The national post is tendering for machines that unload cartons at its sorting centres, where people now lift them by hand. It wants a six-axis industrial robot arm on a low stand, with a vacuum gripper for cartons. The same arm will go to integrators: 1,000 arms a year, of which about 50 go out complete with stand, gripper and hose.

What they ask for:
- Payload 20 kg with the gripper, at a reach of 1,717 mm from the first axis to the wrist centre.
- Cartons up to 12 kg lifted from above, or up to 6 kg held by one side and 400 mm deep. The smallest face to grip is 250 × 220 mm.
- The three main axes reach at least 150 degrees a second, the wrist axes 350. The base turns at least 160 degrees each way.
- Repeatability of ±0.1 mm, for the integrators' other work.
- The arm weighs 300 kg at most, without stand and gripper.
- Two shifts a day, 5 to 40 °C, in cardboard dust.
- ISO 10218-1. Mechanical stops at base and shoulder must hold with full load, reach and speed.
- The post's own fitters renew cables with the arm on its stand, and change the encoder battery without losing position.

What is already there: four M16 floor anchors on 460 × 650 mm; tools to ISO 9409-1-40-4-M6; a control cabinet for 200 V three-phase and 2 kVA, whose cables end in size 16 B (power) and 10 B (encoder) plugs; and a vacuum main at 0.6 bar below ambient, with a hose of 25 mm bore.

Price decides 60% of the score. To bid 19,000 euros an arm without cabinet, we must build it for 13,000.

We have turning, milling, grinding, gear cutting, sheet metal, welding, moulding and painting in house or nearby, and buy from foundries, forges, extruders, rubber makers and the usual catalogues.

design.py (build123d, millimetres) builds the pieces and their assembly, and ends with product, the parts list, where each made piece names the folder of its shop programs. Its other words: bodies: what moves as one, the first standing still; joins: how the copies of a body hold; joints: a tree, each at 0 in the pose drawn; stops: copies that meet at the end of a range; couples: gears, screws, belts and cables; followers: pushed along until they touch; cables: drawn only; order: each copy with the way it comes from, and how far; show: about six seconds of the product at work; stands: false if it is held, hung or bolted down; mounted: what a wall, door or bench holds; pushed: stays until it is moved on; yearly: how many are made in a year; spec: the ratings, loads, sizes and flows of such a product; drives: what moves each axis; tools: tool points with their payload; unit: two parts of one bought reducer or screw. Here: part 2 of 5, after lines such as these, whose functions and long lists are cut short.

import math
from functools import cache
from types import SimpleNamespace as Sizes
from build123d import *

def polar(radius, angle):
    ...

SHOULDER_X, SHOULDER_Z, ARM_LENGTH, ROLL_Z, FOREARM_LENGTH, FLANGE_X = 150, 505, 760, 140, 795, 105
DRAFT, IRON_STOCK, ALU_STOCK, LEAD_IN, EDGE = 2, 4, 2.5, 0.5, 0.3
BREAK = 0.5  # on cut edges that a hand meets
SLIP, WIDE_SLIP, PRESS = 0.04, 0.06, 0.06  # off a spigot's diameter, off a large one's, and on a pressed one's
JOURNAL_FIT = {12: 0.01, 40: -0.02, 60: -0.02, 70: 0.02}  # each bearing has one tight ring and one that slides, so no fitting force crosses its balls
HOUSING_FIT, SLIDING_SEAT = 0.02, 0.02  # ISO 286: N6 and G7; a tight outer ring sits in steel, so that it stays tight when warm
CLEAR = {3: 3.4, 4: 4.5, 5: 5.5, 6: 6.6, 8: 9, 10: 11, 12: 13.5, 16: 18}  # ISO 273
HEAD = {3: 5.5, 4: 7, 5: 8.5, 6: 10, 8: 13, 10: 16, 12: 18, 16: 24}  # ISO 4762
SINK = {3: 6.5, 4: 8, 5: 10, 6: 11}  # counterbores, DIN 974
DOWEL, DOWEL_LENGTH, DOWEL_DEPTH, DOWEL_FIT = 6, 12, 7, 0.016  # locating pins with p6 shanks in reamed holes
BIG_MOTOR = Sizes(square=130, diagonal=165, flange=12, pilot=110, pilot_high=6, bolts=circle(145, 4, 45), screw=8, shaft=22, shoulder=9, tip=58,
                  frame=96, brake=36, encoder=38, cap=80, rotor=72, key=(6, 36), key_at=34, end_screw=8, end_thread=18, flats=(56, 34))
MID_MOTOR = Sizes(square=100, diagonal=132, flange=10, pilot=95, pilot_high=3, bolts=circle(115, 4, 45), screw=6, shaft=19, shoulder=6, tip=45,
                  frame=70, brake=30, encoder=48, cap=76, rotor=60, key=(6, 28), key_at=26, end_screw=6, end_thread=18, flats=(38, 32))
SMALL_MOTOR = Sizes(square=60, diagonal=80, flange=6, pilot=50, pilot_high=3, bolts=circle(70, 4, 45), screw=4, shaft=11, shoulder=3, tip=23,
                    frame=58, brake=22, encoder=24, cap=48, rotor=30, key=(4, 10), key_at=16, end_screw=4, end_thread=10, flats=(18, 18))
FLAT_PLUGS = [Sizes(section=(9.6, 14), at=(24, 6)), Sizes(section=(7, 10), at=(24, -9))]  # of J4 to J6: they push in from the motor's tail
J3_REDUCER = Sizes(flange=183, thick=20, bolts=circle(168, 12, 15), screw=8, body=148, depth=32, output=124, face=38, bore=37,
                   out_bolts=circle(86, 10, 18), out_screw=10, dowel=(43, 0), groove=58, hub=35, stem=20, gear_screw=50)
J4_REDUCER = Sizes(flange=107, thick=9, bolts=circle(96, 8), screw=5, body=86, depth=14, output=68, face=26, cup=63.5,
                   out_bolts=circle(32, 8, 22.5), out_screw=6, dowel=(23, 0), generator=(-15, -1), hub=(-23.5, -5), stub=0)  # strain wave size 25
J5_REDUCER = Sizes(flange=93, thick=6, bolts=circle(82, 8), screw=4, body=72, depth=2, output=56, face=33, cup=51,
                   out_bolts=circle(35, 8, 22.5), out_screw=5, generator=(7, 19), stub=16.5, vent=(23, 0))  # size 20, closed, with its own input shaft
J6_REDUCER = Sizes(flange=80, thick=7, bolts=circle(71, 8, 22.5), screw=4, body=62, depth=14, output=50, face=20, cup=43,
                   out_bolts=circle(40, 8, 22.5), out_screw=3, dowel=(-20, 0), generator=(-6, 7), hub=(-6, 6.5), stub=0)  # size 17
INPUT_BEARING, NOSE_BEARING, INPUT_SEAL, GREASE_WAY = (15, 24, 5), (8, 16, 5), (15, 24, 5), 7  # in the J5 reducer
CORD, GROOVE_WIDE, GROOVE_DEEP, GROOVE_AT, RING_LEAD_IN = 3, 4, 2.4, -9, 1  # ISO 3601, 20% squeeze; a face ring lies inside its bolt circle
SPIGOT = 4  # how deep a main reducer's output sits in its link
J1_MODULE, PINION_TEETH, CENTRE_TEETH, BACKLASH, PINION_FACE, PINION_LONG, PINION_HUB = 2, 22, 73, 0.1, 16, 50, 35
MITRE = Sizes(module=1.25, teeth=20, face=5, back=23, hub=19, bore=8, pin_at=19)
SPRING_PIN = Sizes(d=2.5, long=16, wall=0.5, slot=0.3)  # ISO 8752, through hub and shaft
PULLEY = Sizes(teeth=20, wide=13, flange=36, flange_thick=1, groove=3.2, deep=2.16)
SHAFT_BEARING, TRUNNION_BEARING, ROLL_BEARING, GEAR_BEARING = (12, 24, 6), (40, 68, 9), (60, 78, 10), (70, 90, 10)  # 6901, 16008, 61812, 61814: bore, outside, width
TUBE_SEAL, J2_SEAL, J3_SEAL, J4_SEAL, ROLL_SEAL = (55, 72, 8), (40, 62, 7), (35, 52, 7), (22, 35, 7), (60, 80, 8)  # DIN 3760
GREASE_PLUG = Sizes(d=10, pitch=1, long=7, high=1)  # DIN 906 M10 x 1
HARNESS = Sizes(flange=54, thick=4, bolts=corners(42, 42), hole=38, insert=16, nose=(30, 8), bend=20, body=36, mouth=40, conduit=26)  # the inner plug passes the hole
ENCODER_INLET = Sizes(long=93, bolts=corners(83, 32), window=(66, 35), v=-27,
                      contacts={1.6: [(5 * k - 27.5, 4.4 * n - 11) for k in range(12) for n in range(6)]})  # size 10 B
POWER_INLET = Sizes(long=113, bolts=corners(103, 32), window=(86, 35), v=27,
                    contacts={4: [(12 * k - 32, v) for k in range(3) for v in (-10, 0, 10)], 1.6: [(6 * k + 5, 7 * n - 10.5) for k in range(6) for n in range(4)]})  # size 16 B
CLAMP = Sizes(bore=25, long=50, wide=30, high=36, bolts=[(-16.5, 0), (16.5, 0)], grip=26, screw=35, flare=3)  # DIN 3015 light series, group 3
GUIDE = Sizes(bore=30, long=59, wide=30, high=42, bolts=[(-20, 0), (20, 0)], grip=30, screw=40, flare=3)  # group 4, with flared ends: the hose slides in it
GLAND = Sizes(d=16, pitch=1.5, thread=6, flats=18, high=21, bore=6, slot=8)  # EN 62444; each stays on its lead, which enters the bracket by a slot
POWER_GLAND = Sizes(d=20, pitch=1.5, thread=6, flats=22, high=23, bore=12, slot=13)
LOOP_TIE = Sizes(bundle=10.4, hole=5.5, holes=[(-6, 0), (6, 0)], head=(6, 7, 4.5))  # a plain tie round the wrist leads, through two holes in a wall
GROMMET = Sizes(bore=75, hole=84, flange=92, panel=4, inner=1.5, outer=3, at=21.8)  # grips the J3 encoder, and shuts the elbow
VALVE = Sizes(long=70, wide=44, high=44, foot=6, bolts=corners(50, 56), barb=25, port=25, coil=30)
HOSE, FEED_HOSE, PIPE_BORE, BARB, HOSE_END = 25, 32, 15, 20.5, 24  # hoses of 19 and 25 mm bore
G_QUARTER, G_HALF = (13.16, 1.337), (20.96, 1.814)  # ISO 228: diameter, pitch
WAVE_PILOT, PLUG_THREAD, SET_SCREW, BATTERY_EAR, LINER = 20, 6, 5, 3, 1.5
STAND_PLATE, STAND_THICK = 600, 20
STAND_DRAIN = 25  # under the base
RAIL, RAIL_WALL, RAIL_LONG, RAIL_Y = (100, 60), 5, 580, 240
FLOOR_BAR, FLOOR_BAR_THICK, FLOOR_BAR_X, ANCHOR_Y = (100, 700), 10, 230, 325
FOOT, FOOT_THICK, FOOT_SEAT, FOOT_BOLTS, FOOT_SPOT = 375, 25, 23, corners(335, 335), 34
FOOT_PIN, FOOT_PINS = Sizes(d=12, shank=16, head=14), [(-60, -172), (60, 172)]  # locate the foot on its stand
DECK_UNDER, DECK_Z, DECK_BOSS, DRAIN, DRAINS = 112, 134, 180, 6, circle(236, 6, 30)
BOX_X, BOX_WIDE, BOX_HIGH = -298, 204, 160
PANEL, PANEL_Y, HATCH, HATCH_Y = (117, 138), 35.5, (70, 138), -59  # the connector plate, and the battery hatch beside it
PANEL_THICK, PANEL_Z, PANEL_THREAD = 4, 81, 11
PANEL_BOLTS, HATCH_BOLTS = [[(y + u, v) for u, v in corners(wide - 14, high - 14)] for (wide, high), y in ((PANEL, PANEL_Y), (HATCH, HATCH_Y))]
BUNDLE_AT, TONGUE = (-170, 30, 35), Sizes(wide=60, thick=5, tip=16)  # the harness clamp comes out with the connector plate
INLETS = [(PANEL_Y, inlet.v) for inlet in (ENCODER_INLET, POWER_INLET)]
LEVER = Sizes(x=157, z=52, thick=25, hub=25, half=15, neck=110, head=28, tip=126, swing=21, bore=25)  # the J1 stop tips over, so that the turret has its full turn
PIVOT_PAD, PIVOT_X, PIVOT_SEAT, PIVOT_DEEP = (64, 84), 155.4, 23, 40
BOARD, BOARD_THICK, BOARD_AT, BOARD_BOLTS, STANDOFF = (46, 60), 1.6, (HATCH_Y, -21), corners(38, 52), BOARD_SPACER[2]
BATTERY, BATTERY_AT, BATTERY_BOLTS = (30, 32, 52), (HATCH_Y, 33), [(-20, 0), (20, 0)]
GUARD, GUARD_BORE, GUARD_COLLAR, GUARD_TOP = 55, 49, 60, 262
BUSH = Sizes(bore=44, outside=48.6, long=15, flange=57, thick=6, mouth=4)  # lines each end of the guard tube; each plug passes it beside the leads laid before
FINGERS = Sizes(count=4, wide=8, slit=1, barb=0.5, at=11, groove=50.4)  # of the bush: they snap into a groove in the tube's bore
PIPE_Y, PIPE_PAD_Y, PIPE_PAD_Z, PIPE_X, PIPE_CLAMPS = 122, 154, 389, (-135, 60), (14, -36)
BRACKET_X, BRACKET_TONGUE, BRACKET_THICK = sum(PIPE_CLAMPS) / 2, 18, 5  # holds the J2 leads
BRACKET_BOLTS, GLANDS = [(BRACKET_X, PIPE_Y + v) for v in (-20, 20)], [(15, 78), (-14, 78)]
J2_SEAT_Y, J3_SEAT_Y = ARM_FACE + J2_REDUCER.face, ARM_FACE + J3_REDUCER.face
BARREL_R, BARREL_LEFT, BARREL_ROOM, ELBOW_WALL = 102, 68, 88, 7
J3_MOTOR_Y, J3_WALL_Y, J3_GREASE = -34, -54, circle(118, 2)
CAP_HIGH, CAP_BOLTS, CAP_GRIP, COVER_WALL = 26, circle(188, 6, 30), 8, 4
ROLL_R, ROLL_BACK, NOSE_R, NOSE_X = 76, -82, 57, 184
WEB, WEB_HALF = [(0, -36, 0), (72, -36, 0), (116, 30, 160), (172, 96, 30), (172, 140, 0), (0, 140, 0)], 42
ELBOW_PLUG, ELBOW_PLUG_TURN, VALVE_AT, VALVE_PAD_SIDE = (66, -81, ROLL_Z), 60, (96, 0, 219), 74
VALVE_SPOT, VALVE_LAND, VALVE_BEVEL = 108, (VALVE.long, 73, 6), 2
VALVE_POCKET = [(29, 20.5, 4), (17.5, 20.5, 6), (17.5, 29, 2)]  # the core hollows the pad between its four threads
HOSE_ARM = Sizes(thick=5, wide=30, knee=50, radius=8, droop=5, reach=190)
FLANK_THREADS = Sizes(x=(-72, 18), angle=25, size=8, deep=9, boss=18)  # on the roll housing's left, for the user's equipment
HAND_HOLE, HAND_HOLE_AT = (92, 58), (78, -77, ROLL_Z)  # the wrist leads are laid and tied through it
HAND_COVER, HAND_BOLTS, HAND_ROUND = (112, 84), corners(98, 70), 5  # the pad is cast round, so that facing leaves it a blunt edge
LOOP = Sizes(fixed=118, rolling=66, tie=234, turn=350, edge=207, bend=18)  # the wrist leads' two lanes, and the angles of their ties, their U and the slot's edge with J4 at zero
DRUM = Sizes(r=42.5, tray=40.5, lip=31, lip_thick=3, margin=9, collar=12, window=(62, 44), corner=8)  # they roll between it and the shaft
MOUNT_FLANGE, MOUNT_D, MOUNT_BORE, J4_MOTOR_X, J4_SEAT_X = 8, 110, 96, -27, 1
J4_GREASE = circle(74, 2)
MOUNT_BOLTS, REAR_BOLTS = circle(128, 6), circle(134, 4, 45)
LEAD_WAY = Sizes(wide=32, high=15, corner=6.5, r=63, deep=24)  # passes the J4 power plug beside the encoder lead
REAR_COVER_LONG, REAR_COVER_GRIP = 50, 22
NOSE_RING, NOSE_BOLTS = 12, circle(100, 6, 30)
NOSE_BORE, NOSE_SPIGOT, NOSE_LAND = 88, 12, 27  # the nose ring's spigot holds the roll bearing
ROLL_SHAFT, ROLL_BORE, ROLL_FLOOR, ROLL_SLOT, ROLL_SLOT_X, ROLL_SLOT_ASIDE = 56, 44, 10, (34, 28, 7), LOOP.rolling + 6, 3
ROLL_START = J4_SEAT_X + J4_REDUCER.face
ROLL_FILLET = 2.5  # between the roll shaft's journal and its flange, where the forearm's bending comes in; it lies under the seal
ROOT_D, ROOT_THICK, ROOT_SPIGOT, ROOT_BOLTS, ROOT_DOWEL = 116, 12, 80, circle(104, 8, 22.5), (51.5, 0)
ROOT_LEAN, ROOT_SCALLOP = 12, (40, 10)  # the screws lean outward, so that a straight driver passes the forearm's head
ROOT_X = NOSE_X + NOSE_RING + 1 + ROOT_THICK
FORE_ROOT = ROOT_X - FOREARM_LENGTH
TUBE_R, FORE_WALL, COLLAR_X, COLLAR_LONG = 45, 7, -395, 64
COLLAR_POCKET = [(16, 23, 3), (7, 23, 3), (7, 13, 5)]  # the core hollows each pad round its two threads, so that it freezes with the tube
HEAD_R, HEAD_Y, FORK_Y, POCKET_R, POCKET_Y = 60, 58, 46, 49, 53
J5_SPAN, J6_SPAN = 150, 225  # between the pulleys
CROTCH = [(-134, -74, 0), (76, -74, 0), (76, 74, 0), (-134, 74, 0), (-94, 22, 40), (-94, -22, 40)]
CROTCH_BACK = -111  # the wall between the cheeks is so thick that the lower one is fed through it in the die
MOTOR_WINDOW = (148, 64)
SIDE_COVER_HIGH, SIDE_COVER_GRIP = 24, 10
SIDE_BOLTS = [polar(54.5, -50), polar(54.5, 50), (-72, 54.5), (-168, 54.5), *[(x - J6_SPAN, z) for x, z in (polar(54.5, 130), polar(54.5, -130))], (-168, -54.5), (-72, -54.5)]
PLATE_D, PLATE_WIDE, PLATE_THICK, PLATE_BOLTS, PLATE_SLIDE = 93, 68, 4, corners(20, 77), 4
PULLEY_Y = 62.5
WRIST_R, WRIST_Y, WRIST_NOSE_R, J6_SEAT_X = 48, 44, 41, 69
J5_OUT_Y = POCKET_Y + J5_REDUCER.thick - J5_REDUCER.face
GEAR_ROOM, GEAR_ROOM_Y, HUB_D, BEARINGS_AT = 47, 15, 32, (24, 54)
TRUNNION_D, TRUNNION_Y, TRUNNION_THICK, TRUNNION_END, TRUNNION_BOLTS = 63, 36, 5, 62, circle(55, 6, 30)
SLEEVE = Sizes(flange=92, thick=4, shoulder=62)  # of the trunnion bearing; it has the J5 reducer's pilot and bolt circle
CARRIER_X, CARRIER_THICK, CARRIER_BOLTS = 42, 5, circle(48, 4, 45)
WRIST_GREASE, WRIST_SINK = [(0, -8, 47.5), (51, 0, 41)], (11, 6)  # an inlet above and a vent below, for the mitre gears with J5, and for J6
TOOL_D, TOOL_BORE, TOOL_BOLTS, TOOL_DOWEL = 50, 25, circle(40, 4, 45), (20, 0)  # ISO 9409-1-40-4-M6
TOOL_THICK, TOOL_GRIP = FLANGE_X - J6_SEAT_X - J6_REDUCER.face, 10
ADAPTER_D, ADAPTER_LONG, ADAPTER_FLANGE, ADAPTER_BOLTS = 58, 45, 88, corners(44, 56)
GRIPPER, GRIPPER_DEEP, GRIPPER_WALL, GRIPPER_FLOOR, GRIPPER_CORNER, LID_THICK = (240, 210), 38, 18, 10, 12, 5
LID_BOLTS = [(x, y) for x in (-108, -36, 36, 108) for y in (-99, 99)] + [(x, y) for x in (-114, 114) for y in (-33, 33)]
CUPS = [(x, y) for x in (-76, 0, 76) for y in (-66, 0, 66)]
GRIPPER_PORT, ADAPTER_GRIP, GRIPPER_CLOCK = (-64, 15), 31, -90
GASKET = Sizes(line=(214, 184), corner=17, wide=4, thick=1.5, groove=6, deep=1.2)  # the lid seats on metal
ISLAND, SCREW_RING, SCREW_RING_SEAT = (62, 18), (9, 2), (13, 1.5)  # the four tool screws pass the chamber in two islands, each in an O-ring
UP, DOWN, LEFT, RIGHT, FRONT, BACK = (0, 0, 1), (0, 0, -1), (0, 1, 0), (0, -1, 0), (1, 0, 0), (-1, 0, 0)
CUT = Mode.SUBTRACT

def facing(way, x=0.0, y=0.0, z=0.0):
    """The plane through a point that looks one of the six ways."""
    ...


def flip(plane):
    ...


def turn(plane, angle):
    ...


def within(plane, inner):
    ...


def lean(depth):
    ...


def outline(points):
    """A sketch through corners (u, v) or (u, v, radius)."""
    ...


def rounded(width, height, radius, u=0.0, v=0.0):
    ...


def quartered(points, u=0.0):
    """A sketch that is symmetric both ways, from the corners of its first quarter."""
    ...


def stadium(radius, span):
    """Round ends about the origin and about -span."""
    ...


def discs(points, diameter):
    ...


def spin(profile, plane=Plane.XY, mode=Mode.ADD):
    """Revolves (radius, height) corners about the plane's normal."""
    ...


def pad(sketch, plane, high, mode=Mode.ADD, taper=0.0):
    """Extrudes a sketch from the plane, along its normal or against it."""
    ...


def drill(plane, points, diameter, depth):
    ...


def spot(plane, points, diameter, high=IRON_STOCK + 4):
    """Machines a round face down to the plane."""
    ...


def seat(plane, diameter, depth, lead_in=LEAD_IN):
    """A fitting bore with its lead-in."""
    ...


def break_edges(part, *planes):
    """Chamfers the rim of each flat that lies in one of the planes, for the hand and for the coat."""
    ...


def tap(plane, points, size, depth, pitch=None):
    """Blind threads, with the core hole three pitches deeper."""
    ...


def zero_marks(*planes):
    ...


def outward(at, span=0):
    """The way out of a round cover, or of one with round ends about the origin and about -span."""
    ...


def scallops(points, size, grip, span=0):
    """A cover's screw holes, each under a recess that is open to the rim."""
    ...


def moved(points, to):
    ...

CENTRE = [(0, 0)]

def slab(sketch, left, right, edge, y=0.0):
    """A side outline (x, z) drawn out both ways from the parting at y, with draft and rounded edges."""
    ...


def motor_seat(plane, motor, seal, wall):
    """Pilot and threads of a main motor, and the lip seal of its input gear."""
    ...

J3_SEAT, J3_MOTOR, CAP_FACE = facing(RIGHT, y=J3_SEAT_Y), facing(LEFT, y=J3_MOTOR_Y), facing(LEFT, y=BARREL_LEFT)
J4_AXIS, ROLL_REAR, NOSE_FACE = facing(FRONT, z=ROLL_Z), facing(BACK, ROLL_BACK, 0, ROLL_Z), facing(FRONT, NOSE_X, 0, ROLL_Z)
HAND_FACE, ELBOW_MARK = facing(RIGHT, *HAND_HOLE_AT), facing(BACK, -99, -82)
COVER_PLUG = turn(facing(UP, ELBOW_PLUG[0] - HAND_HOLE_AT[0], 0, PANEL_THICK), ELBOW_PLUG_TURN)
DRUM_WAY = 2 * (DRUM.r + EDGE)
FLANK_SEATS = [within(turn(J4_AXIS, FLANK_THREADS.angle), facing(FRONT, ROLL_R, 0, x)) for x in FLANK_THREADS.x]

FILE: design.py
@cache
def elbow_skin():
    left, right, back, front = BARREL_LEFT + ALU_STOCK, J3_SEAT_Y - ALU_STOCK, ROLL_BACK - ALU_STOCK, NOSE_X + ALU_STOCK
    with BuildPart() as skin:
        spin([(0, back - lean(ROLL_R)), (ROLL_R, back), (ROLL_R, 84, 150), (NOSE_R, 166, 100), (NOSE_R, front), (0, front + lean(NOSE_R))], Plane(J4_AXIS.origin, UP, FRONT))
        add(slab(outline(WEB), WEB_HALF, WEB_HALF, 26))
        fillet(skin.edges(Select.NEW), 30)
        spin([(0, left), (BARREL_R - lean(left), left), (BARREL_R, 0), (BARREL_R - lean(right), right, 5), (0, right)], Plane((0, 0, 0), DOWN, LEFT))
        fillet(skin.edges(Select.NEW), 8)
        add(slab(rounded(HAND_COVER[0] + 4, HAND_COVER[1] + 4, 10, HAND_HOLE_AT[0], ROLL_Z), 0, -HAND_HOLE_AT[1] + ALU_STOCK - 40, HAND_ROUND, -40))
        add(slab(rounded(VALVE_PAD_SIDE, 50, 6, VALVE_AT[0], VALVE_AT[2] - 21), VALVE_PAD_SIDE / 2, VALVE_PAD_SIDE / 2, 3))
    return skin.part


@cache
def elbow_room():
    """Motor room, grease room, roll tunnel and the hollow web."""
    bore, r = J3_REDUCER.body / 2 - ALU_STOCK, ROLL_R - ELBOW_WALL
    rear, nose = MOUNT_D / 2 - ALU_STOCK, DRUM.r - ALU_STOCK
    with BuildPart() as room:
        spin([(0, ROLL_BACK - 36), (rear, ROLL_BACK - 34), (rear, ROLL_BACK + 18, 3), (r, ROLL_BACK + 18, 5), (r, 83, 140), (NOSE_R - ELBOW_WALL + 2, NOSE_X - NOSE_LAND, 5),
              (nose, NOSE_X - NOSE_LAND, 2), (nose, NOSE_X + 34), (0, NOSE_X + 36)], J4_AXIS)
        pad(discs(VALVE.bolts, 14), facing(UP, *VALVE_AT), -19, CUT)
        drill(FLANK_SEATS[1], CENTRE, FLANK_THREADS.boss, FLANK_THREADS.boss)
        pad(quartered(VALVE_POCKET), facing(UP, *VALVE_AT).offset(-5), -24)
        pad(rounded(*HAND_HOLE, 8), HAND_FACE.offset(24), -54, taper=-DRAFT)
        spin([(0, BARREL_LEFT + 34), (BARREL_ROOM - 1, BARREL_LEFT + 34), (BARREL_ROOM, BARREL_LEFT), (BARREL_ROOM - 3, J3_MOTOR_Y + ALU_STOCK, 8), (18, J3_MOTOR_Y + ALU_STOCK), (18, J3_WALL_Y),
              (bore - 1, J3_WALL_Y, 4), (bore, J3_SEAT_Y), (bore - 1, J3_SEAT_Y - 30), (0, J3_SEAT_Y - 30)], Plane((0, 0, 0), DOWN, LEFT))
        with BuildPart():
            add(slab(outline([(0, 0), (82, 0), (110, 36, 160), (162, 96, 22), (162, 140), (0, 140)]), WEB_HALF - ELBOW_WALL, WEB_HALF - ELBOW_WALL, 19))
            drill(J3_MOTOR.offset(ALU_STOCK), CENTRE, MID_MOTOR.diagonal + 12, 10)  # the motor's seat keeps its stock all round
    return room.part


def make_elbow_housing():
    with BuildPart() as elbow:
        add(elbow_skin())
        add(elbow_room(), mode=CUT)
        spot(J3_SEAT, CENTRE, 2 * BARREL_R)
        seat(J3_SEAT, J3_REDUCER.body, J3_REDUCER.depth + 1, RING_LEAD_IN)
        tap(J3_SEAT, J3_REDUCER.bolts, 8, 18)
        spot(CAP_FACE, CENTRE, 2 * BARREL_R)
        tap(CAP_FACE, CAP_BOLTS, 4, 10)
        spot(J3_MOTOR, CENTRE, MID_MOTOR.diagonal + 6, 4)
        motor_seat(J3_MOTOR, MID_MOTOR, J3_SEAL, J3_MOTOR_Y - J3_WALL_Y)
        drill(J3_MOTOR, J3_GREASE, GREASE_PLUG.d, J3_MOTOR_Y - J3_WALL_Y)
        spot(ROLL_REAR, CENTRE, 2 * ROLL_R + 2)
        seat(ROLL_REAR, MOUNT_D, 20)
        tap(ROLL_REAR, MOUNT_BOLTS + REAR_BOLTS, 5, 12)
        pad(rounded(LEAD_WAY.wide, 2 * LEAD_WAY.high, LEAD_WAY.corner, 0, LEAD_WAY.high / 2 - LEAD_WAY.r), ROLL_REAR, -LEAD_WAY.deep, CUT)
        spot(NOSE_FACE, CENTRE, 2 * NOSE_R + 4)
        seat(NOSE_FACE, NOSE_BORE, NOSE_SPIGOT + DRUM.collar)
        drill(NOSE_FACE, CENTRE, DRUM_WAY, NOSE_LAND + 1)
        tap(NOSE_FACE, NOSE_BOLTS, 5, 12)
        pad(rounded(HAND_COVER[0] + 6, HAND_COVER[1] + 6, 10), HAND_FACE, 20, CUT)
        tap(HAND_FACE, HAND_BOLTS, 4, 9)
        for plane in FLANK_SEATS:
            tap(plane, CENTRE, FLANK_THREADS.size, FLANK_THREADS.deep)
        zero_marks(ELBOW_MARK)
        spot(facing(UP, *VALVE_AT), CENTRE, VALVE_SPOT)
        tap(facing(UP, *VALVE_AT), VALVE.bolts, 5, 12)
        with BuildPart(mode=CUT):  # the valve pad's broken edge
            pad(discs(CENTRE, VALVE_SPOT), facing(UP, *VALVE_AT), -VALVE_BEVEL)
            pad(rounded(*VALVE_LAND), facing(UP, *VALVE_AT), -VALVE_BEVEL, CUT, -45)
        break_edges(elbow, J3_SEAT, NOSE_FACE)
    return elbow.part


def make_harness_cover():
    with BuildPart() as cover:
        pad(rounded(*HAND_COVER, 8), Plane.XY, PANEL_THICK)
        spot(Plane.XY, HAND_BOLTS, CLEAR[4])
        drill(COVER_PLUG, CENTRE, HARNESS.hole, PANEL_THICK)
        drill(COVER_PLUG, HARNESS.bolts, 4, PANEL_THICK)
    return cover.part


def j3_cap_casting():
    r, top = BARREL_R - lean(BARREL_LEFT), CAP_HIGH
    with BuildPart() as cap:
        spin([(0, top + 2), (r - 1, top - 3, 18), (r, -ALU_STOCK), (BARREL_ROOM, -ALU_STOCK), (BARREL_ROOM - 1, top - 3 - COVER_WALL, 9), (0, top + 2 - COVER_WALL)])
    return cap.part


def make_j3_motor_cover():
    with BuildPart() as cap:
        add(j3_cap_casting())
        split(bisect_by=Plane.XY)
        spot(Plane.XY, CENTRE, GROMMET.hole, CAP_HIGH + 4)
        scallops(CAP_BOLTS, 4, CAP_GRIP)
    return cap.part


def rear_cover_casting():
    r, top = ROLL_R - COVER_WALL, REAR_COVER_LONG
    with BuildPart() as cover:
        spin([(0, top), (ROLL_R - lean(top), top, 20), (ROLL_R, -ALU_STOCK), (0, -ALU_STOCK)])
        with BuildPart(mode=CUT):
            spin([(0, top - COVER_WALL), (r - lean(top), top - COVER_WALL, 16), (r, -ALU_STOCK), (0, -ALU_STOCK)])
            for bolt in REAR_BOLTS:  # ribs for the screws
                pad(stadium(8.5, 12), Plane((*bolt, top), -outward(bolt), DOWN), top + ALU_STOCK, CUT, DRAFT)
    return cover.part


def make_elbow_rear_cover():
    with BuildPart() as cover:
        add(rear_cover_casting())
        split(bisect_by=Plane.XY)
        scallops(REAR_BOLTS, 5, REAR_COVER_GRIP)
    return cover.part


# ======== Forearm
ROOT_FACE = facing(BACK, FORE_ROOT)
COLLAR_BOLTS = [(COLLAR_X, u) for u, _ in GUIDE.bolts]
FOREARM_MARK = facing(UP, 0, -50, HEAD_R + 0.3)


def root_seats(joint):
    """The seats of the leaning screws, from the joint's face, which looks to the wrist."""
    return [Plane(joint.location * Pos(u, v, ROOT_THICK) * Rot(-math.copysign(ROOT_LEAN, v), 0, 0)) for u, v in ROOT_BOLTS]


ROOT_SEATS = root_seats(flip(ROOT_FACE))
ROOT_SCALLOPS = [tuple(outward(bolt) * ((ROOT_SCALLOP[0] - HEAD[6]) / 2 - EDGE))[:2] for bolt in ROOT_BOLTS]


@cache
def forearm_skin():
    back, neck, side = FORE_ROOT - ALU_STOCK, FORE_ROOT + ROOT_THICK + 2, HEAD_Y + ALU_STOCK
    c0, c1 = COLLAR_X - COLLAR_LONG / 2, COLLAR_X + COLLAR_LONG / 2
    with BuildPart() as skin:
        add(slab(stadium(HEAD_R + 2, J6_SPAN), side, side, 0))
        spin([(0, back - 2), (ROOT_D / 2, back), (ROOT_D / 2, neck), (TUBE_R, neck + 1, 5), (TUBE_R, c0 - 8, 8), (TUBE_R + 4, c0, 6), (TUBE_R + 4, c1, 6), (TUBE_R, c1 + 8, 8),
              (TUBE_R, -312, 90), (TUBE_R + 7, -272, 30), (TUBE_R + 7, -J6_SPAN), (0, -J6_SPAN)], Plane((0, 0, 0), UP, FRONT))
        fillet(skin.edges(Select.NEW), 10)
        add(slab(rounded(48, 64, 10, COLLAR_X), side, side, 0))  # pads for the user's equipment
    return skin.part


@cache
def forearm_room():
    """The tube's bore, which follows the collar, the pockets behind its pads, and the motor room with its windows."""
    r, half = TUBE_R - FORE_WALL, HEAD_R - FORE_WALL + 2
    c0, c1 = COLLAR_X - COLLAR_LONG / 2, COLLAR_X + COLLAR_LONG / 2
    with BuildPart() as room:
        add(slab(outline([(-J6_SPAN - half, -half, half - 1), (-129, -half, 8), (CROTCH_BACK, -20, 30), (CROTCH_BACK, 20, 30), (-129, half, 8), (-J6_SPAN - half, half, half - 1)]), FORK_Y - 2, FORK_Y - 2, 5))
        spin([(0, FORE_ROOT - 42), (r, FORE_ROOT - 40), (r, c0 - 5, 8), (r + 2, c0 + 3, 6), (r + 2, c1 - 3, 6), (r, c1 + 5, 8),
              (r, -310, 90), (r + 5, -272, 20), (r + 5, -J6_SPAN), (0, -J6_SPAN)], Plane((0, 0, 0), UP, FRONT))
        add(slab(rounded(MOTOR_WINDOW[0] + 4, MOTOR_WINDOW[1] + 4, 8, -(J5_SPAN + J6_SPAN) / 2), HEAD_Y + 24, HEAD_Y + 24, 0))
        pad(quartered(COLLAR_POCKET, COLLAR_X), facing(RIGHT, y=HEAD_Y - FORE_WALL), 2 * (HEAD_Y - FORE_WALL))
    return room.part


@cache
def fork_gap():
    with BuildPart() as gap:
        add(slab(outline(CROTCH), FORK_Y, FORK_Y, 5))
        spin([(0, -HEAD_Y - 20), (29, -HEAD_Y - 20), (32, 0), (29, HEAD_Y + 20), (0, HEAD_Y + 20)], facing(LEFT))
    return gap.part


def make_forearm():
    with BuildPart() as forearm:
        add(forearm_skin())
        add(forearm_room(), mode=CUT)
        add(fork_gap(), mode=CUT)
        split(bisect_by=ROOT_FACE, keep=Keep.BOTTOM)
        seat(ROOT_FACE, ROOT_SPIGOT, SPIGOT + 1)
        for plane, at in zip(ROOT_SEATS, ROOT_SCALLOPS):
            spot(plane, [at], *ROOT_SCALLOP)
            drill(plane, CENTRE, CLEAR[6], ROOT_THICK + 2)
        drill(ROOT_FACE, [ROOT_DOWEL], DOWEL, DOWEL_DEPTH)
        for way, span in ((LEFT, J5_SPAN), (RIGHT, J6_SPAN)):
            side, floor = facing(way).offset(HEAD_Y), facing(way).offset(POCKET_Y)
            pad(rounded(540, 140, 5, -190), side, 5, CUT)
            pad(stadium(POCKET_R, J6_SPAN), floor, 10, CUT)
            tap(side, SIDE_BOLTS, 4, 7.5)
            drill(floor, moved(PLATE_BOLTS, (-span, 0)), 4, 10)
            tap(side, COLLAR_BOLTS, 6, 12)
            seat(floor, J5_REDUCER.body, 10)
            drill(floor, J5_REDUCER.bolts, 4, 10)
        break_edges(forearm, ROOT_FACE, *[facing(way).offset(HEAD_Y) for way in (LEFT, RIGHT)])
        zero_marks(FOREARM_MARK)
    return forearm.part


def side_cover_casting():
    with BuildPart() as cover:
        pad(stadium(HEAD_R, J6_SPAN), facing(UP, z=-ALU_STOCK), SIDE_COVER_HIGH + ALU_STOCK, taper=DRAFT)
        fillet(cover.faces().sort_by(Axis.Z)[-1].edges(), 19)
        with BuildPart(mode=CUT) as room:
            pad(stadium(POCKET_R, J6_SPAN), facing(UP, z=-ALU_STOCK), SIDE_COVER_HIGH + ALU_STOCK - COVER_WALL, taper=DRAFT + 1)
            fillet(room.faces().sort_by(Axis.Z)[-1].edges(), 7)
    return cover.part


def make_side_cover():
    with BuildPart() as cover:
        add(side_cover_casting())
        split(bisect_by=Plane.XY)
        scallops(SIDE_BOLTS, 4, SIDE_COVER_GRIP, J6_SPAN)
    return cover.part


# ======== Wrist
J6_SEAT = facing(FRONT, J6_SEAT_X)
WRIST_PORTS = [facing(way, x, y, way[2] * z) for x, y, z in WRIST_GREASE for way in (UP, DOWN)]
WRIST_MARKS = [facing(UP, 0, -39, WRIST_R - lean(39)), facing(UP, J6_SEAT_X - 5, 0, WRIST_NOSE_R)]


@cache
def wrist_skin():
    side, front = WRIST_Y + ALU_STOCK, J6_SEAT_X + ALU_STOCK
    with BuildPart() as skin:
        spin([(0, -side), (WRIST_R - lean(side), -side), (WRIST_R, 0), (WRIST_R - lean(side), side), (0, side)], Plane((0, 0, 0), BACK, LEFT))
        spin([(0, 0), (WRIST_NOSE_R, 0), (WRIST_NOSE_R, front), (0, front + lean(WRIST_NOSE_R))], Plane((0, 0, 0), UP, FRONT))
    return skin.part


@cache
def wrist_room():
    """The two cored bores."""
    with BuildPart() as room:
        spin([(0, -70), (20, -70), (21.5, -30), (21, GEAR_ROOM_Y - ALU_STOCK, 3), (0, GEAR_ROOM_Y - ALU_STOCK)], Plane((0, 0, 0), BACK, LEFT))
        spin([(0, 0), (12, 0), (12, CARRIER_X + ALU_STOCK), (28.5, CARRIER_X + ALU_STOCK, 2), (28.5, 98), (0, 99)], facing(FRONT))
    return room.part


def wrist_well():
    with BuildPart() as well:
        spin([(0, J5_OUT_Y + 4.5), (34.5, J5_OUT_Y + 4.5, 3), (35.5, WRIST_Y + 4), (0, WRIST_Y + 4)], facing(LEFT))
    return well.part


def make_wrist_body():
    with BuildPart() as wrist:
        add(wrist_skin())
        for face in (facing(LEFT, y=WRIST_Y), facing(RIGHT, y=-WRIST_Y), J6_SEAT):
            split(bisect_by=face, keep=Keep.BOTTOM)
        spot(facing(LEFT, y=J5_OUT_Y + 2), CENTRE, J5_REDUCER.body + 4, 20)
        seat(facing(LEFT, y=J5_OUT_Y + 2), J5_REDUCER.output, 2)
        flange, wall = facing(RIGHT, y=-TRUNNION_Y), facing(RIGHT, y=GEAR_ROOM_Y)
        spot(flange, CENTRE, TRUNNION_D + 2, 10)
        seat(flange, GEAR_ROOM, TRUNNION_Y + GEAR_ROOM_Y)
        tap(flange, TRUNNION_BOLTS, 4, 9)
        drill(wall, J5_REDUCER.out_bolts, *WRIST_SINK)
        drill(wall, CENTRE, GREASE_WAY, J5_OUT_Y - GEAR_ROOM_Y)
        drill(wall, J5_REDUCER.out_bolts, CLEAR[5], J5_OUT_Y - GEAR_ROOM_Y)
        seat(J6_SEAT, J6_REDUCER.body, J6_SEAT_X - CARRIER_X)
        drill(J6_SEAT, CENTRE, HUB_D + 2, J6_SEAT_X - 23)
        drill(J6_SEAT, CENTRE, HUB_D - 3, J6_SEAT_X - 16)
        tap(J6_SEAT, J6_REDUCER.bolts, 4, 11)
        tap(facing(FRONT, CARRIER_X), CARRIER_BOLTS, 4, 9)
        for port in WRIST_PORTS:
            drill(port.offset(1), CENTRE, GREASE_PLUG.d, 14)
            drill(port, CENTRE, GREASE_PLUG.d - GREASE_PLUG.pitch, 27)
        zero_marks(*WRIST_MARKS)
    return wrist.part


# ======== Turned pieces
def broken(profile, size=LEAD_IN):
    """Chamfers those corners of a profile that are marked "c"."""
    out = []
    for before, here, after in zip([profile[-1], *profile[:-1]], profile, [*profile[1:], profile[0]]):
        if here[2:] == ("c",):
            out += [tuple(a + (b - a) * size / math.dist(here[:2], p[:2]) for a, b in zip(here[:2], p[:2])) for p in (before, after)]
        else:
            out.append(here)
    return out


def tooth_gap(module, teeth, backlash=BACKLASH):
    """The room between two 20 degree involute teeth, on the x axis."""
    pitch_r, angle = module * teeth / 2, math.radians(20)
    base_r, root_r, top_r = pitch_r * math.cos(angle), pitch_r - 1.25 * module, pitch_r + 1.2 * module

    def flank(r):
        roll = math.acos(min(base_r / r, 1))
        return polar(r, math.degrees((math.pi * module / 2 + backlash) / (2 * pitch_r) + math.tan(roll) - roll - math.tan(angle) + angle))

    side = [flank(root_r + (top_r - root_r) * k / 5) for k in range(6)]
    with BuildSketch() as gap:
        with BuildLine():
            upper, lower = Spline(*side), Spline(*[(u, -v) for u, v in side])
            Line(upper @ 0, lower @ 0)
            Line(upper @ 1, lower @ 1)
        make_face()
    return gap.sketch.face()


def all_round(sketch, count, start=0.0):
    with BuildSketch() as pattern:
        with PolarLocations(0, count, start):
            add(sketch)
    return pattern.sketch


def key_floor(shaft, key):
    return shaft / 2 - key[0] / 2 - 0.5


def key_seat(shaft, key, at):
    """DIN 6885 seat in a shaft along z, toward +x."""
    wide, long = key
    pad(stadium(wide / 2, long - wide), Plane((key_floor(shaft, key), 0, at + (long - wide) / 2), UP, FRONT), wide, CUT)


def keyway_top(shaft, key):
    return shaft / 2 + key[0] / 2 - 0.2

def keyed_bore(shaft, key, z0, z1):
    """A bore with its DIN 6885 keyway toward +x."""
    pad(discs(CENTRE, shaft), facing(UP, z=z0), z1 - z0, CUT)
    pad(rounded(keyway_top(shaft, key), key[0] + SLIP, 0, keyway_top(shaft, key) / 2), facing(UP, z=z0), z1 - z0, CUT)


def journal(size):
    return (size[0] + JOURNAL_FIT[size[0]]) / 2


# Each round piece has an outside and an inside, both listed with z rising.
PINION_R = J1_MODULE * (PINION_TEETH + 2) / 2
PINION = Sizes(outside=[(PINION_R, 0), (PINION_R, PINION_FACE), (PINION_HUB / 2, PINION_FACE), (PINION_HUB / 2, PINION_LONG, "c")],
               inside=[(BIG_MOTOR.shaft / 2, 0), (BIG_MOTOR.shaft / 2, PINION_LONG, "c")])
DECK_THICK, GUARD_LONG = DECK_Z - DECK_UNDER, GUARD_TOP - DECK_UNDER
GUARD_SEAT_R, GUARD_TRACK_R = (GUARD + PRESS) / 2, (GUARD - 2 * SLIP) / 2
GUARD_TUBE = Sizes(outside=[(GUARD_COLLAR / 2, -5, "c"), (GUARD_COLLAR / 2, 0), (GUARD_SEAT_R, 0), (GUARD_SEAT_R, DECK_THICK - 1), (GUARD_TRACK_R, DECK_THICK),
                            (GUARD_TRACK_R, GUARD_LONG - 4), (GUARD_TRACK_R - 1.8, GUARD_LONG)], inside=[(GUARD_BORE / 2, -5, "c"), (GUARD_BORE / 2, GUARD_LONG, "c")])
GUARD_GROOVES = [(end + way * FINGERS.at, end + way * BUSH.long) for end, way in ((GUARD_LONG, -1), (GUARD_TUBE.inside[0][1], 1))]
MOUNT_LONG, MOUNT_FLOOR = J4_SEAT_X - ROLL_BACK, J4_MOTOR_X - ROLL_BACK
MOUNT_RECESS = MOUNT_LONG - J4_REDUCER.depth - 1
MOUNT_SEAL = MOUNT_RECESS - J4_SEAL[2]
DRIVE_MOUNT = Sizes(outside=[(ROLL_R, -MOUNT_FLANGE, "c"), (ROLL_R, 0), ((MOUNT_D - WIDE_SLIP) / 2, 0), ((MOUNT_D - WIDE_SLIP) / 2, 16), (MOUNT_D / 2 - 1, 19), (MOUNT_D / 2 - 1, MOUNT_LONG, "c")],
                    inside=[(MOUNT_BORE / 2, -MOUNT_FLANGE, "c"), (MOUNT_BORE / 2, MOUNT_FLOOR), (SMALL_MOTOR.pilot / 2, MOUNT_FLOOR, "c"), (SMALL_MOTOR.pilot / 2, MOUNT_FLOOR + 3.5),
                            (J4_SEAL[0] / 2 + 3, MOUNT_FLOOR + 3.5), (J4_SEAL[0] / 2 + 3, MOUNT_SEAL), (J4_SEAL[1] / 2, MOUNT_SEAL), (J4_SEAL[1] / 2, MOUNT_RECESS, "c"),
                            (J4_REDUCER.body / 2, MOUNT_RECESS), (J4_REDUCER.body / 2, MOUNT_LONG, "c")])
ROLL_SEAT_R, TRUNNION_SEAT_R = [(size[1] - HOUSING_FIT) / 2 for size in (ROLL_BEARING, TRUNNION_BEARING)]
RING_SHOULDER, SLEEVE_SHOULDER = ROLL_BEARING[2] - NOSE_SPIGOT, FORK_Y + TRUNNION_BEARING[2]
SEAL_RING = Sizes(outside=[((NOSE_BORE - SLIP) / 2, -NOSE_SPIGOT, "c"), ((NOSE_BORE - SLIP) / 2, 0), (NOSE_R, 0), (NOSE_R, NOSE_RING, "c")],
                  inside=[(ROLL_SEAT_R, -NOSE_SPIGOT, "c"), (ROLL_SEAT_R, RING_SHOULDER), (ROLL_BEARING[1] / 2 - 3, RING_SHOULDER), (ROLL_BEARING[1] / 2 - 3, NOSE_RING - ROLL_SEAL[2]),
                          (ROLL_SEAL[1] / 2, NOSE_RING - ROLL_SEAL[2]), (ROLL_SEAL[1] / 2, NOSE_RING, "c")])
TRUNNION_SLEEVE = Sizes(outside=[((J5_REDUCER.body - SLIP) / 2, FORK_Y, "c"), ((J5_REDUCER.body - SLIP) / 2, POCKET_Y), (SLEEVE.flange / 2, POCKET_Y), (SLEEVE.flange / 2, POCKET_Y + SLEEVE.thick, "c")],
                        inside=[(TRUNNION_SEAT_R, FORK_Y, "c"), (TRUNNION_SEAT_R, SLEEVE_SHOULDER), (SLEEVE.shoulder / 2, SLEEVE_SHOULDER), (SLEEVE.shoulder / 2, POCKET_Y + SLEEVE.thick, "c")])
ROLL_LONG = ROOT_X - ROLL_START
TRAY = LOOP.rolling - DRUM.margin, LOOP.fixed + DRUM.margin
DRUM_START, DRUM_COLLAR, DRUM_END = TRAY[0] - DRUM.lip_thick, NOSE_X - NOSE_SPIGOT - DRUM.collar, NOSE_X - NOSE_SPIGOT - 0.2
LEAD_DRUM = Sizes(outside=[(DRUM.r, DRUM_START, "c"), (DRUM.r, DRUM_COLLAR), ((NOSE_BORE + PRESS) / 2, DRUM_COLLAR, "c"), ((NOSE_BORE + PRESS) / 2, DRUM_END, "c")],
                  inside=[(DRUM.lip, DRUM_START, "c"), (DRUM.lip, TRAY[1] + DRUM.lip_thick), (ROLL_BEARING[1] / 2 - 2, TRAY[1] + DRUM.lip_thick), (ROLL_BEARING[1] / 2 - 2, DRUM_END, "c")])
DRUM_WINDOW = Plane((-DRUM.r, 0, sum(TRAY) / 2), UP, BACK)
PILOT_STUB = [((WAVE_PILOT - SLIP) / 2, -2.5, "c"), ((WAVE_PILOT - SLIP) / 2, 0)]
ROLL_TUBE = Sizes(outside=[*PILOT_STUB, (ROLL_SHAFT / 2, 0, "c"), (ROLL_SHAFT / 2, ROLL_LONG - 46), (journal(ROLL_BEARING), ROLL_LONG - 41), (journal(ROLL_BEARING), ROLL_LONG - ROOT_THICK, ROLL_FILLET),
                           (ROOT_D / 2, ROLL_LONG - ROOT_THICK, "c"), (ROOT_D / 2, ROLL_LONG, "c"), ((ROOT_SPIGOT - SLIP) / 2, ROLL_LONG), ((ROOT_SPIGOT - SLIP) / 2, ROLL_LONG + SPIGOT, "c")],
                  inside=[(0, -2.5), (0, ROLL_FLOOR), (ROLL_BORE / 2, ROLL_FLOOR), (ROLL_BORE / 2, ROLL_LONG + SPIGOT, "c")])
BEARING_R, BEARING_WIDE = (SHAFT_BEARING[1] + SLIDING_SEAT) / 2, SHAFT_BEARING[2]
CARRIER_END = BEARINGS_AT[1] + BEARING_WIDE
TWO_SEATS = [(BEARING_R, BEARINGS_AT[0], "c"), (BEARING_R, BEARINGS_AT[0] + BEARING_WIDE), (BEARING_R - 1.5, BEARINGS_AT[0] + BEARING_WIDE), (BEARING_R - 1.5, BEARINGS_AT[1]), (BEARING_R, BEARINGS_AT[1])]
TRUNNION = Sizes(outside=[(HUB_D / 2, BEARINGS_AT[0], "c"), (HUB_D / 2, TRUNNION_Y - 6), ((GEAR_ROOM - SLIP) / 2, TRUNNION_Y - 6, "c"), ((GEAR_ROOM - SLIP) / 2, TRUNNION_Y), (TRUNNION_D / 2, TRUNNION_Y),
                          (TRUNNION_D / 2, TRUNNION_Y + TRUNNION_THICK), (TRUNNION_BEARING[0] / 2 + 3, TRUNNION_Y + TRUNNION_THICK), (TRUNNION_BEARING[0] / 2 + 3, FORK_Y),
                          (journal(TRUNNION_BEARING), FORK_Y), (journal(TRUNNION_BEARING), TRUNNION_END, "c")], inside=[*TWO_SEATS, (BEARING_R, TRUNNION_END, "c")])
BEARING_CARRIER = Sizes(outside=[(HUB_D / 2, BEARINGS_AT[0], "c"), (HUB_D / 2, CARRIER_X), ((J6_REDUCER.body - SLIP) / 2, CARRIER_X, "c"), ((J6_REDUCER.body - SLIP) / 2, CARRIER_X + CARRIER_THICK),
                                 (HUB_D / 2, CARRIER_X + CARRIER_THICK), (HUB_D / 2, CARRIER_END, "c")], inside=[*TWO_SEATS, (BEARING_R, CARRIER_END, "c")])
GEAR_END, KEYED_END, SHAFT_END = (MITRE.bore - SLIP / 2) / 2, (SMALL_MOTOR.shaft - SLIP / 2) / 2, PULLEY_Y + PULLEY.wide
BEVEL_SHAFT = Sizes(outside=[(GEAR_END, 12, "c"), (GEAR_END, MITRE.back), (7, MITRE.back), (7, BEARINGS_AT[0]), (journal(SHAFT_BEARING), BEARINGS_AT[0]), (journal(SHAFT_BEARING), PULLEY_Y),
                             (KEYED_END, PULLEY_Y), (KEYED_END, SHAFT_END, "c")], inside=[(0, 12), (0, SHAFT_END)])
TOOL_FLANGE = Sizes(outside=[*PILOT_STUB, (TOOL_D / 2, 0), (TOOL_D / 2, TOOL_THICK, "c")], inside=[(0, -2.5), (0, TOOL_THICK - 6), (TOOL_BORE / 2, TOOL_THICK - 6), (TOOL_BORE / 2, TOOL_THICK, "c")])
ADAPTER = Sizes(outside=[((TOOL_BORE - SLIP) / 2, -5, "c"), ((TOOL_BORE - SLIP) / 2, 0), (ADAPTER_D / 2, 0, "c"), (ADAPTER_D / 2, ADAPTER_LONG - 12), (ADAPTER_FLANGE / 2, ADAPTER_LONG - 12),
                         (ADAPTER_FLANGE / 2, ADAPTER_LONG, "c")], inside=[(0, -5), (0, ADAPTER_LONG)])
PIN_SHOULDER, PIN_SEAT_R = PIVOT_X + 0.4, (PIVOT_SEAT + SLIP) / 2
PIN_NECK = LEVER.x + LEVER.thick + 0.4 - PIN_SHOULDER
STOP_PIN = Sizes(outside=[(PIN_SEAT_R, -PIVOT_DEEP, "c"), (PIN_SEAT_R, 0), (LEVER.bore / 2 - 0.05, 0), (LEVER.bore / 2 - 0.05, PIN_NECK), (17, PIN_NECK), (17, PIN_NECK + 5, "c")],
                 inside=[(0, -PIVOT_DEEP), (0, PIN_NECK + 5)])
ROLL_SLOT_FACE = Plane((-ROLL_SHAFT / 2, ROLL_SLOT_ASIDE, ROLL_SLOT_X - ROLL_START), UP, BACK)
ROLL_TIE_SEAT, DRUM_TIE_SEAT = [Plane((*polar(r, LOOP.tie), z), UP, polar(1, LOOP.tie)) for r, z in ((ROLL_SHAFT / 2, LOOP.rolling - ROLL_START), (DRUM.r, LOOP.fixed))]
ROLL_THREADS = [plane.offset(1 - ROOT_THICK) for plane in root_seats(facing(UP, z=ROLL_LONG))]
RING_MARK, ROLL_MARK, TOOL_MARK = facing(BACK, -NOSE_R, 0, NOSE_RING / 2), facing(BACK, -ROOT_D / 2, 0, ROLL_LONG - ROOT_THICK / 2), facing(LEFT, 0, TOOL_D / 2, 4)
SMALL_CLIP = Sizes(groove=11.5, thick=1, outside=16, at=CARRIER_END)  # DIN 471 12 x 1
BIG_CLIP = Sizes(groove=37.5, thick=1.75, outside=46, at=FORK_Y + TRUNNION_BEARING[2])  # DIN 471 40 x 1.75
MITRE_PIN = facing(FRONT, MITRE.hub / 2, 0, MITRE.pin_at)
PIPE_LONG = PIPE_X[1] - PIPE_X[0]
HOSE_PIPE = Sizes(outside=[(BARB / 2 - 1, 0), (BARB / 2, 3), (BARB / 2, HOSE_END + 1), (HOSE / 2, HOSE_END + 1), (HOSE / 2, PIPE_LONG, "c")], inside=[(PIPE_BORE / 2, 0), (PIPE_BORE / 2, PIPE_LONG)])
PIPE_GROOVES = [Sizes(groove=d - 1.5, thick=2.9, outside=HOSE + 2, at=z - 1.5) for d, z in ((BARB, HOSE_END / 2), (HOSE, PIPE_LONG - HOSE_END / 2))]  # under the clips


def blank(piece):
    spin(broken(piece.outside + piece.inside[::-1]))


def clip_groove(clip):
    spin([(clip.groove / 2, clip.at), (clip.outside, clip.at), (clip.outside, clip.at + clip.thick + 0.1), (clip.groove / 2, clip.at + clip.thick + 0.1)], mode=CUT)


def make_j1_pinion():
    with BuildPart() as pinion:
        blank(PINION)
        pad(all_round(tooth_gap(J1_MODULE, PINION_TEETH), PINION_TEETH), Plane.XY, PINION_FACE, CUT)
        keyed_bore(BIG_MOTOR.shaft, BIG_MOTOR.key, 0, PINION_LONG)
    return pinion.part


def make_guard_tube():
    with BuildPart() as tube:
        blank(GUARD_TUBE)
        for ends in GUARD_GROOVES:
            ring(0, FINGERS.groove, *ends, CUT)
    return tube.part


def make_stop_pin():
    with BuildPart() as pin:
        blank(STOP_PIN)
    return pin.part


def make_j4_drive_mount():
    with BuildPart() as mount:
        blank(DRIVE_MOUNT)
        drill(Plane.XY, MOUNT_BOLTS + REAR_BOLTS, CLEAR[5], MOUNT_FLANGE)
        pad(rounded(LEAD_WAY.wide, LEAD_WAY.high, LEAD_WAY.corner, 0, LEAD_WAY.r), Plane.XY, -MOUNT_FLANGE, CUT)
        drill(facing(UP, z=MOUNT_RECESS), SMALL_MOTOR.bolts, 4, MOUNT_RECESS - MOUNT_FLOOR)
        drill(facing(UP, z=MOUNT_RECESS), J4_GREASE, GREASE_PLUG.d, MOUNT_RECESS - MOUNT_FLOOR)
        tap(facing(UP, z=MOUNT_LONG), J4_REDUCER.bolts, 5, 13)
    return mount.part


def make_nose_ring():
    with BuildPart() as ring:
        blank(SEAL_RING)
        with Locations(*[(u, v, NOSE_RING) for u, v in NOSE_BOLTS]):
            CounterBoreHole(CLEAR[5] / 2, SINK[5] / 2, 5.5)
        zero_marks(RING_MARK)
    return ring.part


def make_lead_drum():
    with BuildPart() as drum:
        blank(LEAD_DRUM)
        ring(0, 2 * DRUM.tray, *TRAY, CUT)
        pad(rounded(*DRUM.window, DRUM.corner), DRUM_WINDOW, -DRUM.r / 2, CUT)  # it faces the hand hole
        drill(DRUM_TIE_SEAT, LOOP_TIE.holes, LOOP_TIE.hole, 4)
    return drum.part


def roll_slot(grow=0.0):
    long, wide, corner = ROLL_SLOT
    return rounded(long + 2 * grow, wide + 2 * grow, corner + grow)


def make_roll_shaft():
    with BuildPart() as shaft:
        blank(ROLL_TUBE)
        drill(facing(UP, z=ROLL_FLOOR), J4_REDUCER.out_bolts, CLEAR[6], ROLL_FLOOR)
        drill(facing(DOWN), [J4_REDUCER.dowel], DOWEL, DOWEL_DEPTH)
        for plane in ROLL_THREADS:
            drill(plane, CENTRE, 6, ROOT_THICK + 3)
        drill(facing(UP, z=ROLL_LONG), [ROOT_DOWEL], DOWEL, DOWEL_DEPTH)
        pad(roll_slot(), ROLL_SLOT_FACE, -ROLL_SHAFT / 2, CUT)  # the wrist leads come in here
        drill(ROLL_TIE_SEAT, LOOP_TIE.holes, LOOP_TIE.hole, 8)
        zero_marks(ROLL_MARK)
    return shaft.part


def make_trunnion():
    with BuildPart() as trunnion:
        blank(TRUNNION)
        clip_groove(BIG_CLIP)
        drill(facing(UP, z=TRUNNION_Y + TRUNNION_THICK), TRUNNION_BOLTS, CLEAR[4], TRUNNION_THICK)
    return trunnion.part


def make_trunnion_sleeve():
    with BuildPart() as sleeve:
        blank(TRUNNION_SLEEVE)
        spot(facing(UP, z=POCKET_Y), J5_REDUCER.bolts, CLEAR[4], SLEEVE.thick)
    return sleeve.part


def make_bearing_carrier():
    with BuildPart() as carrier:
        blank(BEARING_CARRIER)
        drill(facing(UP, z=CARRIER_X + CARRIER_THICK), CARRIER_BOLTS, CLEAR[4], CARRIER_THICK)
    return carrier.part


def make_bevel_shaft():
    with BuildPart() as shaft:
        blank(BEVEL_SHAFT)
        clip_groove(SMALL_CLIP)
        key_seat(SMALL_MOTOR.shaft, SMALL_MOTOR.key, PULLEY_Y + PULLEY.wide / 2)
        drill(MITRE_PIN, CENTRE, SPRING_PIN.d, MITRE.hub)
        tap(facing(UP, z=SHAFT_END), CENTRE, SMALL_MOTOR.end_screw, SMALL_MOTOR.end_thread)
    return shaft.part


def make_tool_flange():
    face = facing(UP, z=TOOL_THICK)
    with BuildPart() as flange:
        blank(TOOL_FLANGE)
        tap(face, TOOL_BOLTS, 6, 10.5)
        drill(face, [TOOL_DOWEL], DOWEL, DOWEL_DEPTH)
        with Locations(*[(u, v, TOOL_THICK) for u, v in J6_REDUCER.out_bolts]):
            CounterBoreHole(CLEAR[3] / 2, SINK[3] / 2, TOOL_THICK - TOOL_GRIP)
        drill(facing(DOWN), [J6_REDUCER.dowel], DOWEL, DOWEL_DEPTH)
        zero_marks(TOOL_MARK)
    return flange.part


def make_gripper_adapter():
    with BuildPart() as adapter:
        blank(ADAPTER)
        drill(facing(DOWN), [TOOL_DOWEL], DOWEL, DOWEL_DEPTH)
        drill(turn(facing(UP, z=ADAPTER_LONG), GRIPPER_CLOCK), ADAPTER_BOLTS, 6, 12)
        with Locations(*[(u, v, ADAPTER_LONG) for u, v in TOOL_BOLTS]):
            CounterBoreHole(CLEAR[6] / 2, SINK[6] / 2, ADAPTER_LONG - ADAPTER_GRIP)
    return adapter.part


# ======== Milled, cut and sawn pieces
PORT_FACE = facing(FRONT, GRIPPER[0] / 2, *GRIPPER_PORT)
PLENUM = (GRIPPER[0] - 2 * GRIPPER_WALL, GRIPPER[1] - 2 * GRIPPER_WALL)
HOSE_ARM_BEND = Pos(HOSE_ARM.knee, 0, -HOSE_ARM.radius)
HOSE_ARM_BLADE = Plane(HOSE_ARM_BEND * Rot(0, HOSE_ARM.droop, 0) * Pos(0, 0, HOSE_ARM.radius))
HOSE_ARM_SEAT = within(HOSE_ARM_BLADE, turn(facing(UP, HOSE_ARM.reach, 0, HOSE_ARM.thick), 90))


def gasket_band(wide):
    outer, inner = [rounded(GASKET.line[0] + w, GASKET.line[1] + w, GASKET.corner + w / 2) for w in (wide, -wide)]
    return outer - inner


def make_gripper_body():
    with BuildPart() as body:
        pad(rounded(*GRIPPER, GRIPPER_CORNER), Plane.XY, GRIPPER_DEEP)
        break_edges(body, facing(DOWN), facing(UP, z=GRIPPER_DEEP))
        pad(rounded(*PLENUM, GRIPPER_CORNER), Plane.XY, GRIPPER_DEEP - GRIPPER_FLOOR, CUT)
        pad(gasket_band(GASKET.groove), Plane.XY, GASKET.deep, CUT)
        for _, v in ADAPTER_BOLTS[::2]:
            pad(rounded(*ISLAND, 8, 0, v), Plane.XY, GRIPPER_DEEP)
        spot(Plane.XY, ADAPTER_BOLTS, *SCREW_RING_SEAT)
        spot(Plane.XY, ADAPTER_BOLTS, CLEAR[6], GRIPPER_DEEP)
        tap(facing(DOWN), LID_BOLTS, 5, 12)
        drill(facing(UP, z=GRIPPER_DEEP), CUPS, G_QUARTER[0], GRIPPER_FLOOR)
        drill(PORT_FACE, CENTRE, G_HALF[0], GRIPPER_WALL)
    return body.part


def make_gripper_lid():
    with BuildPart() as lid:
        pad(rounded(*GRIPPER, GRIPPER_CORNER), Plane.XY, LID_THICK)
        spot(Plane.XY, LID_BOLTS, CLEAR[5])
        spot(Plane.XY, ADAPTER_BOLTS, CLEAR[6])
    return lid.part


def make_gripper_gasket():
    with BuildPart() as gasket:
        pad(gasket_band(GASKET.wide), Plane.XY, GASKET.thick)
    return gasket.part


def make_connector_plate():
    with BuildPart() as plate:
        pad(rounded(*PANEL, 6, PANEL_Y), Plane.XY, PANEL_THICK)
        spot(Plane.XY, PANEL_BOLTS, CLEAR[5])
        for inlet, at in zip((ENCODER_INLET, POWER_INLET), INLETS):
            pad(rounded(*inlet.window, 3, *at), Plane.XY, PANEL_THICK, CUT)
            spot(Plane.XY, moved(inlet.bolts, at), 4)
    return plate.part


def make_clamp_tongue():
    root, half = BOX_X - BUNDLE_AT[0], TONGUE.wide / 2
    with BuildPart() as tongue:
        pad(outline([(root, -half), (TONGUE.tip, -half, 6), (TONGUE.tip, half, 6), (root, half)]), Plane.XY, TONGUE.thick)
        spot(turn(Plane.XY, 90), GUIDE.bolts, 6)
    return tongue.part


def make_battery_hatch():
    with BuildPart() as hatch:
        pad(rounded(*HATCH, 6, HATCH_Y), Plane.XY, PANEL_THICK)
        spot(Plane.XY, HATCH_BOLTS, CLEAR[5])
        spot(Plane.XY, moved(BOARD_BOLTS, BOARD_AT) + moved(BATTERY_BOLTS, BATTERY_AT), 3)
    return hatch.part


def lead_bracket_blank():
    (front, y), (back, _) = GLANDS
    left, right, end, edge = BRACKET_X - BRACKET_TONGUE / 2, BRACKET_X + BRACKET_TONGUE / 2, BRACKET_BOLTS[1][1] + 10, 15
    with BuildPart() as bracket:
        pad(outline([(back - edge, y - edge, 10), (front + edge, y - edge, 10), (front + edge, y + edge, 10), (right, y + edge, 2), (right, end, 4), (left, end, 4),
                     (left, y + edge, 2), (back - edge, y + edge, 2)]), Plane.XY, BRACKET_THICK)
        spot(Plane.XY, BRACKET_BOLTS, CLEAR[6])
        for gland, at in zip((GLAND, POWER_GLAND), GLANDS):
            spot(Plane.XY, [at], gland.d)
    return bracket.part


def make_lead_bracket():
    with BuildPart() as bracket:
        add(lead_bracket_blank())
        for gland, (x, y) in zip((GLAND, POWER_GLAND), GLANDS):
            pad(rounded(gland.slot, gland.d, 0, x, y - gland.d / 2), Plane.XY, BRACKET_THICK, CUT)
    return bracket.part


def hose_arm_root():
    """The hose arm's foot, which lies under the valve."""
    long, wide, half = VALVE.long / 2, VALVE.wide / 2 + 12, HOSE_ARM.wide / 2
    side = [(-long, wide, 5), (long, wide, 5), (long, half, 5), (HOSE_ARM.knee, half)]
    pad(outline(side + [(u, -v, *r) for u, v, *r in side[::-1]]), Plane.XY, HOSE_ARM.thick)
    spot(Plane.XY, VALVE.bolts, CLEAR[5])


def hose_arm_blade(plane):
    """What lies beyond the bend, with the seat of the clamp."""
    near, far, half = HOSE_ARM.reach - CLAMP.wide / 2, HOSE_ARM.reach + CLAMP.wide / 2, HOSE_ARM.wide / 2
    side = [(0, half), (near - 20, half, 20), (near, CLAMP.long / 2, 10), (far, CLAMP.long / 2, 5)]
    pad(outline(side + [(u, -v, *r) for u, v, *r in side[::-1]]), plane, HOSE_ARM.thick)
    spot(plane, [(HOSE_ARM.reach, u) for u, _ in CLAMP.bolts], 6)


def make_hose_arm():
    """Holds the hose over the forearm without rolling with it, so that all the hose's slack serves J4 as well as J5 and J6."""
    with BuildPart() as arm:  # it lies under the hose
        hose_arm_root()
        revolve(arm.faces().sort_by(Axis.X)[-1], Axis(HOSE_ARM_BEND.position, LEFT), HOSE_ARM.droop)
        hose_arm_blade(HOSE_ARM_BLADE)
    return arm.part


def make_stop_lever():
    """Tipped over, one flank lies flat on a buffer. The head is undercut, so that the dog pushes it level, and still overlaps it by 18 mm when the buffer is crushed."""
    side = [(LEVER.half, 0), (LEVER.half, LEVER.neck, 4), (LEVER.head, LEVER.tip - 4, 3), (LEVER.head - 1, LEVER.tip, 2)]
    with BuildPart() as lever:
        with BuildSketch() as sketch:
            add(outline(side + [(-u, *rest) for u, *rest in side[::-1]]))
            Circle(LEVER.hub)
            fillet(sketch.vertices().filter_by_position(Axis.Y, 1, LEVER.hub), 20)
            Circle(LEVER.bore / 2, mode=CUT)
        extrude(amount=LEVER.thick)
    return lever.part


def make_motor_plate():
    with BuildPart() as plate:  # slides to tension the belt
        with BuildSketch():
            Circle(PLATE_D / 2)
            Rectangle(PLATE_WIDE, PLATE_D + 2, mode=Mode.INTERSECT)
            with Locations(*PLATE_BOLTS):
                SlotCenterToCenter(PLATE_SLIDE, CLEAR[4], mode=CUT)
        extrude(amount=PLATE_THICK)
        seat(facing(DOWN), SMALL_MOTOR.pilot, PLATE_THICK)
        spot(Plane.XY, SMALL_MOTOR.bolts, 4)
    return plate.part


def make_battery_board():
    with BuildPart() as board:
        pad(rounded(*BOARD, 0), Plane.XY, BOARD_THICK)
        spot(Plane.XY, BOARD_BOLTS, 3.2)
    return board.part


def make_hose_pipe():
    with BuildPart() as pipe:
        blank(HOSE_PIPE)
        for groove in PIPE_GROOVES:
            clip_groove(groove)
    return pipe.part


def make_stand_plate():
    with BuildPart() as plate:
        pad(rounded(STAND_PLATE, STAND_PLATE, 15), Plane.XY, STAND_THICK)
        break_edges(plate, facing(DOWN), facing(UP, z=STAND_THICK))
        spot(Plane.XY, FOOT_BOLTS, 16, STAND_THICK)
        spot(Plane.XY, FOOT_PINS, FOOT_PIN.d, STAND_THICK)
        spot(Plane.XY, CENTRE, STAND_DRAIN, STAND_THICK)
    return plate.part


def make_stand_rail():
    with BuildPart() as rail:
        pad(rounded(*RAIL, 2 * RAIL_WALL), facing(FRONT, -RAIL_LONG / 2), RAIL_LONG)
        pad(rounded(RAIL[0] - 2 * RAIL_WALL, RAIL[1] - 2 * RAIL_WALL, RAIL_WALL), facing(FRONT, -RAIL_LONG / 2), RAIL_LONG, CUT)
        chamfer(rail.edges().filter_by(Plane.YZ), BREAK)
    return rail.part


def make_floor_bar():
    with BuildPart() as bar:
        pad(rounded(*FLOOR_BAR, 10), Plane.XY, FLOOR_BAR_THICK)
        break_edges(bar, facing(DOWN), facing(UP, z=FLOOR_BAR_THICK))
        spot(Plane.XY, [(0, -ANCHOR_Y), (0, ANCHOR_Y)], CLEAR[16], FLOOR_BAR_THICK)
    return bar.part


# ======== Bought: servo motors. The flange's face is z = 0, the shaft points to +z, key and sockets to +x.
def ring(bore, outside, z0, z1, mode=Mode.ADD):
    spin([(bore / 2, z0), (outside / 2, z0), (outside / 2, z1), (bore / 2, z1)], mode=mode)


def sockets(motor):
    """Where the power-and-brake plug and the encoder plug go in."""
    if motor is SMALL_MOTOR:
        return [facing(DOWN, *plug.at, -motor.frame - motor.brake) for plug in FLAT_PLUGS]
    return facing(FRONT, motor.flats[0], 0, -motor.frame - motor.brake / 2), facing(FRONT, motor.flats[1], 0, -motor.frame - motor.brake - 12)
